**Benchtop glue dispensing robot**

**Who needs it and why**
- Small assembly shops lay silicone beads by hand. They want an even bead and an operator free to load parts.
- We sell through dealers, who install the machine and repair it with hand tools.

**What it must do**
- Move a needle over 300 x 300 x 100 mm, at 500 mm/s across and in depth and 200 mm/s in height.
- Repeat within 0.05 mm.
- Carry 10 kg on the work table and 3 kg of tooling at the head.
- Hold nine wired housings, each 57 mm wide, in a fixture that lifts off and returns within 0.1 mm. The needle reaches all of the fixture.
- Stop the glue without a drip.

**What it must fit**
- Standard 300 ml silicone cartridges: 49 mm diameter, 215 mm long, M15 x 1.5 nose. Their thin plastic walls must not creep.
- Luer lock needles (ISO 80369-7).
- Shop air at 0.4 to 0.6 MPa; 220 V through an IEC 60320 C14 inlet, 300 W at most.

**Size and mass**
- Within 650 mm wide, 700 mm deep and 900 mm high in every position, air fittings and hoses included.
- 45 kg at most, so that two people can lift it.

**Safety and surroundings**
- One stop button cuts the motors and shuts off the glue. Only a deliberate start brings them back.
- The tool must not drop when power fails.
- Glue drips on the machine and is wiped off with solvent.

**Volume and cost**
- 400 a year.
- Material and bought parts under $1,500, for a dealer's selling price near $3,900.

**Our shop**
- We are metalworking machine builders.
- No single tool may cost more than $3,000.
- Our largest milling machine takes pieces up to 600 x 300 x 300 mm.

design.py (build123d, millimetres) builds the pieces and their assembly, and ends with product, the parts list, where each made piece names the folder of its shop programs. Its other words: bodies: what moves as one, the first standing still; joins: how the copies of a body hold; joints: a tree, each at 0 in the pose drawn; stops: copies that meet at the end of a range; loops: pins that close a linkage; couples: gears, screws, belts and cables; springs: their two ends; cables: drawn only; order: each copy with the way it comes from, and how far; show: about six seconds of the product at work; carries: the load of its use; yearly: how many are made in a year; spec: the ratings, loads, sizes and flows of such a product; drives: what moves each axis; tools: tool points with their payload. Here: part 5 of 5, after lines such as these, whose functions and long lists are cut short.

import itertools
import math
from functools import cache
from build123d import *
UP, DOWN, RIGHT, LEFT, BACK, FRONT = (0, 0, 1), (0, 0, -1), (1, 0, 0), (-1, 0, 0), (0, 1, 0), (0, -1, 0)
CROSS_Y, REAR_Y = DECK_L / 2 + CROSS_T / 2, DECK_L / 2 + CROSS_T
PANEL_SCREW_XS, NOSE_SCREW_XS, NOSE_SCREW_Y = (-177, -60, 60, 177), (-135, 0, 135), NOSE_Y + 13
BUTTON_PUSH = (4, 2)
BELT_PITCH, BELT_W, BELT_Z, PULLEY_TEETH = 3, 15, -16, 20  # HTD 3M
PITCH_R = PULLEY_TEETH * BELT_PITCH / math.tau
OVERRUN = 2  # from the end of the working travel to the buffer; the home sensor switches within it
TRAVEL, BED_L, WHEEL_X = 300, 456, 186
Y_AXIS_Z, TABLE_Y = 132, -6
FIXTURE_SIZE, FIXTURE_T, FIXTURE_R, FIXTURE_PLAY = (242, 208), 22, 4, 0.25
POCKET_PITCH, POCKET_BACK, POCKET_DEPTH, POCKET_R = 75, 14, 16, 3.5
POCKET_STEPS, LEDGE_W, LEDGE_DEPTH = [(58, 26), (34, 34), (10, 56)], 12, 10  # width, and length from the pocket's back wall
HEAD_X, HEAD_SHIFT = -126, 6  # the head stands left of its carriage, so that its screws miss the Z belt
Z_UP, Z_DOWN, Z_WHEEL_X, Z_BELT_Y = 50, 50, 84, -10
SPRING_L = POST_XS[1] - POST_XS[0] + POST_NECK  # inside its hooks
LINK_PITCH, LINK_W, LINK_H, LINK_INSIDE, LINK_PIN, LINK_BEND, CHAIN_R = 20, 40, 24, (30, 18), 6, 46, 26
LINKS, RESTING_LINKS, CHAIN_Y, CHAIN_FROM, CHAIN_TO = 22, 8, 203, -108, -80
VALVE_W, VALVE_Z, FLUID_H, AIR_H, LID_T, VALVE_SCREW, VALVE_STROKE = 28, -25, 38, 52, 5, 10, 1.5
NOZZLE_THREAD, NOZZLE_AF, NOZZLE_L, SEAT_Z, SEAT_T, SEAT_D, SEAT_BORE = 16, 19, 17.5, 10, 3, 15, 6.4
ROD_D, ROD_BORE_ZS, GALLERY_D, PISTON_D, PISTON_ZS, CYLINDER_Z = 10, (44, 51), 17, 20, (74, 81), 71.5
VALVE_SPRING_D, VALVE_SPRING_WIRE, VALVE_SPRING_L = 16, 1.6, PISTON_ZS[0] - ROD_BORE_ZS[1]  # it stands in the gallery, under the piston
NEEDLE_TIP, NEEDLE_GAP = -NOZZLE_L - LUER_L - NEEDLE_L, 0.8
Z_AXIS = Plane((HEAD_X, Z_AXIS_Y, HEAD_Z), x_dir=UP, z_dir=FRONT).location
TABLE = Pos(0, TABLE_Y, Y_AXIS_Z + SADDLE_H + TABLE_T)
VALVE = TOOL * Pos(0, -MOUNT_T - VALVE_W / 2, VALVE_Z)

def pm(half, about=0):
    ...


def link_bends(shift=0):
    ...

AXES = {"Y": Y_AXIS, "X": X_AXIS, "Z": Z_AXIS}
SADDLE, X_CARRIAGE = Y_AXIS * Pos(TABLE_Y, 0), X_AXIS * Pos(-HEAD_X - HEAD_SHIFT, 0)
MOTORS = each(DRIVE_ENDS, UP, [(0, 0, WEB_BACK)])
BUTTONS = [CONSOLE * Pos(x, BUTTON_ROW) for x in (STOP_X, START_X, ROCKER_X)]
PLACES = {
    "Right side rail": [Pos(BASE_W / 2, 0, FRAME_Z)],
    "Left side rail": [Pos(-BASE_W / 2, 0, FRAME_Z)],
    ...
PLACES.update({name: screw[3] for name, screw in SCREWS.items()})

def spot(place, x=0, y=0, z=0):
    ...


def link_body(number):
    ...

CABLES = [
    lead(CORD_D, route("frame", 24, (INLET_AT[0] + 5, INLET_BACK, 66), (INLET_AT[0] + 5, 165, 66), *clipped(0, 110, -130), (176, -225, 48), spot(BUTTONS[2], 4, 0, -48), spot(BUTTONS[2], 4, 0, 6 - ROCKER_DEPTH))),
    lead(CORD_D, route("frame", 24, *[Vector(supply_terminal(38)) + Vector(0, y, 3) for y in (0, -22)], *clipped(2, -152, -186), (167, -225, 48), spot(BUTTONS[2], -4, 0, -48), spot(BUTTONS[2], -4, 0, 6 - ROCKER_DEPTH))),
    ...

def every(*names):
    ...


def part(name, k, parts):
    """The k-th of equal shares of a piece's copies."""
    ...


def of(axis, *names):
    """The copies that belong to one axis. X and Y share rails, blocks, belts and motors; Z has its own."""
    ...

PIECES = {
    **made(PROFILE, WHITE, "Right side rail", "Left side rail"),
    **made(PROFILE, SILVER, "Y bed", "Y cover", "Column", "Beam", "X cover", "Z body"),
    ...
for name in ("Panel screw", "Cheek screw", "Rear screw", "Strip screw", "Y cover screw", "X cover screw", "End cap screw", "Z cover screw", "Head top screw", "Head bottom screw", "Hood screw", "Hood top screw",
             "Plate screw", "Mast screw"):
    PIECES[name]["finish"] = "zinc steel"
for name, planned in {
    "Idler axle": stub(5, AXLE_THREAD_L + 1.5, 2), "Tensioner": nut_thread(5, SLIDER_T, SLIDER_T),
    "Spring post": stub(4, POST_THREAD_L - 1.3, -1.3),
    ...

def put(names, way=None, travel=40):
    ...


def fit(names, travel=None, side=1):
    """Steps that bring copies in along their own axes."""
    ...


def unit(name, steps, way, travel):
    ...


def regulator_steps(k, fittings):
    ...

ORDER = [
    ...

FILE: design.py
    *fit("Chain anchor screw"), put("Chain bracket", UP), *fit("Bracket screw"), *fit("Chain end screw"), *fit("Chain end nut", 8), *fit("Hose grommet", side=-1),
    {"put": every("Cable tie"), "in_place": "tied"},

    put("Tool plate", FRONT), *fit("Plate screw"),
    *unit("mast", [put("Mast"), put("Holder clamp", FRONT), *fit("Clamp screw")], FRONT, 30), *fit("Mast screw"),
    *unit("valve", [
        put("Fluid body"), *[s for k in (1, 2) for s in unit(f"stem seal {k}", [put([f"Seal housing-{k}"]), put([f"Stem seal-{k}"], UP)], UP, 20)], put("Gland nut", UP),
        *unit("seat", [put("Valve seat"), put("Seat seal", UP)], DOWN, 40), put("Air cylinder body", UP), put("Valve spring", UP, 50),
        *unit("piston", [put("Valve piston"), put("Rod seal", DOWN), put("Piston seal", DOWN), put("Tail seal", UP)], UP, 50),
        *unit("stem", [put("Valve stem"), put("Valve head", DOWN)], DOWN, 60), *unit("nozzle", [put("Nozzle cap"), put("Nozzle seal", UP)], DOWN, 40),
        put("Lid seal", UP), put("Valve lid", UP), *fit("Valve tie screw"), put("Stroke nut", UP), put("Stroke knob", UP), put("Luer adapter", DOWN),
        *fit(["Air elbow-1"]), *fit(["Air elbow-2"]), *fit("Glue elbow"), put("Valve bracket", BACK), *fit("Valve fixing screw")], FRONT, 40),
    *fit("Mount screw"), put("Needle", DOWN, 12),
    *unit("holder", [put("Holder tube"), *unit("plug", [put("Holder plug"), put("Plug seal", UP)], DOWN, 40)], UP, 130), *fit("Thumb screw"),
    *unit("cartridge", [put(every("Cartridge", "Cartridge piston")), *unit("outlet", [put("Outlet adapter"), put("Adapter seal", DOWN), put("Nose seal", UP), *fit("Outlet fitting")], DOWN, 40)], UP, 260),
    *unit("holder cap", [put("Holder cap"), put("Cap gasket", DOWN), *fit("Bleed valve"), *fit("Air fitting")], UP, 40),

    put(["Regulator bracket-2"], RIGHT), *fit(part("Regulator screw", 1, 2)), *regulator_steps(1, fit(["Banjo elbow-1", "Banjo elbow-2"])),
    put(["Regulator bracket-1"], RIGHT), *fit(part("Regulator screw", 0, 2)), *regulator_steps(0, [put(every("Inlet tee", "Tee collet"), BACK), put(every("Dump valve", "Dump collet"), FRONT)]),
    *unit("solenoid", [put(every("Solenoid valve", "Solenoid coil")), *fit("Silencer"), *fit(["Banjo elbow-3"]), *fit("Pilot fitting")], RIGHT, 30), *fit("Solenoid screw"),

    *unit("console", [
        put("Front panel"), *fit("Panel clinch nut", 5), put(["Earth stud-3"], DOWN), *[put([copy], UP, 12) for copy in ("Toothed washer-3", "Earth lug-5", "Earth nut-3")],
        *fit(every("Touchscreen", "Screen glass", "Screen gasket"), 30), *fit("Screen nut", 6), *fit(every("Stop switch", "Stop mushroom"), 40),
        *fit(every("Start switch", "Start cap"), 40), *fit("Button nut", 36), *fit(every("Power switch", "Power rocker"), 30)], FRONT, 60),
    *fit("Panel screw"), put(["Console cheek-1"], LEFT), put(["Console cheek-2"], RIGHT), *fit("Cheek screw"),
    *unit("rear panel", [
        put("Rear panel"), *fit(every("Mains inlet", "IO socket", "Aux socket"), 50), *fit("Socket screw"), *fit("Socket nut"), *fit("Aux nut"),
        put("Fan", FRONT), *fit("Fan screw"), *fit("Fan nut"), put(["Earth stud-2"], BACK), *[put([copy], FRONT) for copy in ("Toothed washer-2", "Earth lug-4", "Earth nut-2")]], BACK, 60), *fit("Rear screw"),
    *fit(every("Floor screw")[-len(NOSE_SCREW_XS):]), put("Deck sheet", BACK, 2 * REAR_Y), put("Rear strip", BACK), *fit("Strip screw"),
    *fit(every("Air coupling", "Coupling collet")), put("Fixture", UP, 20),
]


# ---------------------------------------------------------------- motion

NEEDLE_AT = spot(VALVE, z=NEEDLE_TIP)  # it comes down to 2.5 above the table, which is 3.5 below the pockets' floors
MOVING_LINKS = range(RESTING_LINKS + 1, LINKS + 1)


def joint(name, kind, on, moves, place, axis="z", **more):
    way = getattr(place, f"{axis}_axis").direction
    return {"name": name, "type": kind, "on": on, "moves": moves, "at": list(place.position), "axis": [round(v, 5) for v in way], **more}


def dispensing_cycle():
    steps, now = [], {"X": 0, "Y": 0, "Z": 0}

    def go(speed, **to):
        count = max(1, math.ceil(abs(to.get("X", now["X"]) - now["X"]) / 5))
        seconds = math.dist([now[a] for a in to], list(to.values())) / speed
        for k in range(1, count + 1):
            move = {a: round(now[a] + (to[a] - now[a]) * k / count, 2) for a in to}
            if "X" in move:
                move.update({f"chain {n}": round(link_bends(move["X"])[n - 1] - link_bends()[n - 1], 3) for n in MOVING_LINKS})
            steps.append({"move": move, "seconds": round(seconds / count, 4), "steady": True})
        now.update(to)

    (w, l), inset = POCKET_STEPS[0], 6
    bead = TABLE.position.Z + FIXTURE_T - POCKET_DEPTH + NEEDLE_GAP - NEEDLE_AT[2]
    go(200, Z=Z_UP / 2)
    for k in (-1, 0, 1):
        x, y = k * POCKET_PITCH - HEAD_X, NEEDLE_AT[1] - TABLE_Y + k * POCKET_PITCH - POCKET_BACK
        left, right = x - w / 2 + inset, x + w / 2 - LEDGE_W - inset
        go(400, X=left, Y=y + inset)
        go(200, Z=bead)
        steps.append({"move": {"valve": -VALVE_STROKE}, "seconds": 0.05})
        for corner in ({"Y": y + l - inset}, {"X": right}, {"Y": y + inset}, {"X": left}):
            go(150, **corner)
        steps.append({"move": {"valve": 0}, "seconds": 0.05})
        go(200, Z=Z_UP - 5 if k == 1 else -10)
    go(400, X=0, Y=10 - TRAVEL / 2)
    go(400, Y=0, Z=0)
    return steps


RANGES = {"Y": pm(TRAVEL / 2 + OVERRUN, -TABLE_Y), "X": pm(TRAVEL / 2 + OVERRUN, -HEAD_X - HEAD_SHIFT), "Z": (-Z_DOWN - OVERRUN, Z_UP + OVERRUN)}
CARRIERS = {"Y": "frame", "X": "frame", "Z": "head"}
DEGREES_A_MM = 360 / (PULLEY_TEETH * BELT_PITCH)
RIDING = ("Ball block", "Block screw", "Belt anchor", "Anchor screw", "Belt clamp", "Belt screw", "Flag", "Flag screw")
STANDING = ("Rail", "Rail screw", "Motor", "Motor screw", "Belt", "Tensioner", "Tensioner screw", "Jack block", "Jack block screw", "Jack screw", "Idler spacer", "Idler axle",
            "Bearing inner ring", "Home sensor", "Sensor screw")

product = {
    "name": "Benchtop glue dispensing robot",
    "yearly": 400,
    "pieces": PIECES,
    "bodies": {
        "frame": every("Y bed"),
        "table": every("Saddle", "Table dowel", "Table", "Table screw", "Fixture dowel", "Fixture", "Corner block", "Corner screw") + of("Y", *RIDING),
        "head": every("X carriage", "Head dowel", "Head screw", "Z body", "Head top", "Head top screw", "Head bottom", "Head bottom screw", "Z buffer", "Z cover", "Z cover screw", "Head hood",
                      "Hood clinch nut", "Hood screw", "Hood top screw", "Hood grommet", "Z brake", "Z spring", "Chain bracket", "Hose grommet", "Bracket screw", "Chain end", "Chain end screw", "Chain end nut")
                + ["Spring post-1", "Cable tie-2"] + of("X", *RIDING) + of("Z", *STANDING),
        "tool": every("Z slide", "Plate dowel", "Tool plate", "Plate screw", "Mast", "Mast screw", "Holder clamp", "Clamp screw", "Thumb screw", "Holder plug", "Holder tube", "Cartridge",
                      "Cartridge piston", "Outlet adapter", "Outlet fitting", "Cap gasket", "Holder cap", "Bleed valve", "Valve bracket", "Mount screw", "Valve fixing screw", "Fluid body",
                      "Air cylinder body", "Valve spring", "Valve lid", "Valve tie screw", "Valve seat", "Seal housing", "Stem seal", "Gland nut", "Lid seal", "Nozzle cap", "Luer adapter", "Needle",
                      "Plug seal", "Adapter seal", "Nose seal", "Seat seal", "Nozzle seal", "Glue elbow", "Air elbow", "Air fitting") + ["Spring post-2"] + of("Z", *RIDING),
        "valve stem": every("Valve piston", "Valve stem", "Valve head", "Rod seal", "Piston seal", "Tail seal", "Stroke nut", "Stroke knob"),
        **{f"{a} rotor": of(a, "Rotor", "Pulley", "Pulley screw") for a in AXES},
        **{f"{a} idler": of(a, "Idler", "Bearing outer ring") for a in AXES},
        **{link_body(n): [f"Chain link-{n}"] for n in MOVING_LINKS},
        "stop button": every("Stop mushroom"), "start button": every("Start cap"), "rocker": every("Power rocker"),
    },
    "joins": [
        *[[copy, host, "press"] for name, host in (("Table dowel", "Saddle-1"), ("Head dowel", "X carriage-1"), ("Plate dowel", "Z slide-1"), ("Panel clinch nut", "Front panel-1"),
                                                   ("Floor clinch nut", "Floor-1"), ("Standoff", "Floor-1"), ("Fixture dowel", "Table-1"), ("Hood clinch nut", "Head hood-1")) for copy in every(name)],
        *[[pin, host, "press"] for name, hosts in (("Frame dowel", every("Cross plate", "Rear cross plate")), ("Bed pin", every("Y end cap")), ("Column dowel", every("Column")))
          for k, host in enumerate(hosts) for pin in part(name, k, 2)],
        *[[stud, sheet, "press"] for stud, sheet in zip(every("Earth stud"), every("Floor", "Rear panel", "Front panel"))],
        *[[tie, end, "tie"] for tie, end in zip(every("Cable tie"), every("Chain anchor", "Chain end"))],  # each goes round both cables and the tongue, behind its head
        ["Beam dowel-1", "Column-2", "press"], ["Beam dowel-2", "Column-1", "press"],
        *[[ring, *of(a, "Idler"), "press"] for a in AXES for ring in of(a, "Bearing outer ring")],
        ["Power switch-1", "Front panel-1", "snap"], ["Fixture-1", "Table-1", "rests"],
        ["Needle-1", "Luer adapter-1", "press"],  # a twist of the Luer lock draws the hub onto a 6 % taper
        *[[grommet, wall, "snap"] for grommet, wall in zip(every("Hood grommet", "Hose grommet", "Beam grommet", "Sensor grommet", "Solenoid grommet", "Window grommet"),
                                                           every("Head hood", "Chain bracket", "Beam", "Y bed", "Beam", "Right end plate", "Column"))],
    ],
    "joints": [
        joint("Y", "slide", "frame", "table", SADDLE, "x", range=RANGES["Y"]),
        joint("X", "slide", "frame", "head", Pos(X_CARRIAGE.position), "x", range=RANGES["X"]),
        joint("Z", "slide", "head", "tool", Z_AXIS, "x", range=RANGES["Z"]),
        joint("valve", "slide", "tool", "valve stem", VALVE * Pos(0, 0, PISTON_ZS[0]), range=[-VALVE_STROKE, 0]),
        *[joint(f"{a} rotor", "hinge", CARRIERS[a], f"{a} rotor", place) for a, place in zip(AXES, MOTORS)],
        *[joint(f"{a} idler", "hinge", CARRIERS[a], f"{a} idler", place) for a, place in zip(AXES, PLACES["Idler"])],
        # The chain's weight keeps its lower run on the beam
        *[joint(f"chain {n}", "hinge", link_body(n - 1), link_body(n), PLACES["Chain link"][n - 1] * Rot(90, 0, 0), range=[-link_bends()[n - 1], LINK_BEND - link_bends()[n - 1]], limp=True) for n in MOVING_LINKS],
        joint("stop button", "slide", "frame", "stop button", BUTTONS[0], range=[-BUTTON_PUSH[0], 0], holds_by=["Stop switch-1", "Stop mushroom-1"]),
        joint("start button", "slide", "frame", "start button", BUTTONS[1], range=[-BUTTON_PUSH[1], 0], holds_by=["Start switch-1", "Start cap-1"]),  # its own spring returns it
        joint("rocker", "hinge", "frame", "rocker", BUTTONS[2], "x", range=[0, 20], holds_by=["Power switch-1", "Power rocker-1"]),
    ],
    "stops": [
        *[{"joint": a, "at": end, "between": [carriage, f"{a} buffer-{n}"]}
          for a, carriage, buffers in zip(AXES, every("Saddle", "X carriage", "Z slide"), ((3, 1), (1, 3), (1, 2))) for end, n in zip(RANGES[a], buffers)],
        {"joint": "valve", "at": 0, "between": ["Valve head-1", "Valve seat-1"]}, {"joint": "valve", "at": -VALVE_STROKE, "between": ["Stroke nut-1", "Valve lid-1"]},
    ],
    "loops": [{"between": [link_body(LINKS), "head"], "at": list(PLACES["Chain end"][0].position), "axis": list(BACK)}],
    "couples": [
        *[{"follows": f"{a} rotor", "drive": a, "ratio": sense * DEGREES_A_MM, "between": of(a, "Pulley", "Belt anchor"), "belt": of(a, "Belt")[0]} for a, sense in zip(AXES, (1, -1, 1))],
        *[{"follows": f"{a} idler", "drive": f"{a} rotor", "between": of(a, "Idler", "Pulley"), "belt": of(a, "Belt")[0]} for a in AXES],
    ],
    # At 24 V the motors give 0.6 N m at 500 rpm, 0.8 at 200 rpm and hold 1.2, on a pitch radius of 9.55; the valve's piston at 0.4 and 0.6 MPa, without its spring
    "drives": [
        *[{"joint": a, "by": of(a, "Motor", "Rotor"), "rated": int(torque / PITCH_R), "peak": int(1200 / PITCH_R), "speed": speed, **({"brake": True} if a == "Z" else {})}
          for a, torque, speed in zip(AXES, (600, 600, 800), (500, 500, 200))],
        {"joint": "valve", "by": ["Air cylinder body-1", "Valve piston-1"], "rated": 90, "peak": 140, "speed": 100},
    ],
    "tools": [{"on": "Needle-1", "at": list(NEEDLE_AT), "payload_kg": 3}, {"on": "Table-1", "at": list(TABLE.position), "payload_kg": 10}],
    "springs": [{"copy": "Z spring-1", "from": ["tool", spot(PLACES["Z spring"][0])], "to": ["head", spot(PLACES["Z spring"][0], z=SPRING_L)]},
                {"copy": "Valve spring-1", "from": ["tool", spot(PLACES["Valve spring"][0])], "to": ["valve stem", spot(PLACES["Valve spring"][0], z=VALVE_SPRING_L)]}],
    "cables": CABLES,
    "order": ORDER,
    "show": dispensing_cycle(),
    "carries": [{"on": ["Table-1"], "newtons": 100}],
    "spec": {
        "grams": 40000,
        "volts": 220, "watts": 300,
        "loads": [*[{"in": copy, "bar": 6} for copy in every("Holder tube", "Fluid body", "Air cylinder body")], {"on": "Tool plate-1", "newtons": 30, "way": DOWN}],
        "flows": [{"of": "silicone glue", "bar": 6, "in": spot(PLACES["Glue elbow"][0], z=4), "out": spot(VALVE, z=-NOZZLE_L - 6), "open": {"valve": -VALVE_STROKE}, "shut": {"valve": 0}, "bore": 0.8}],
    },
}
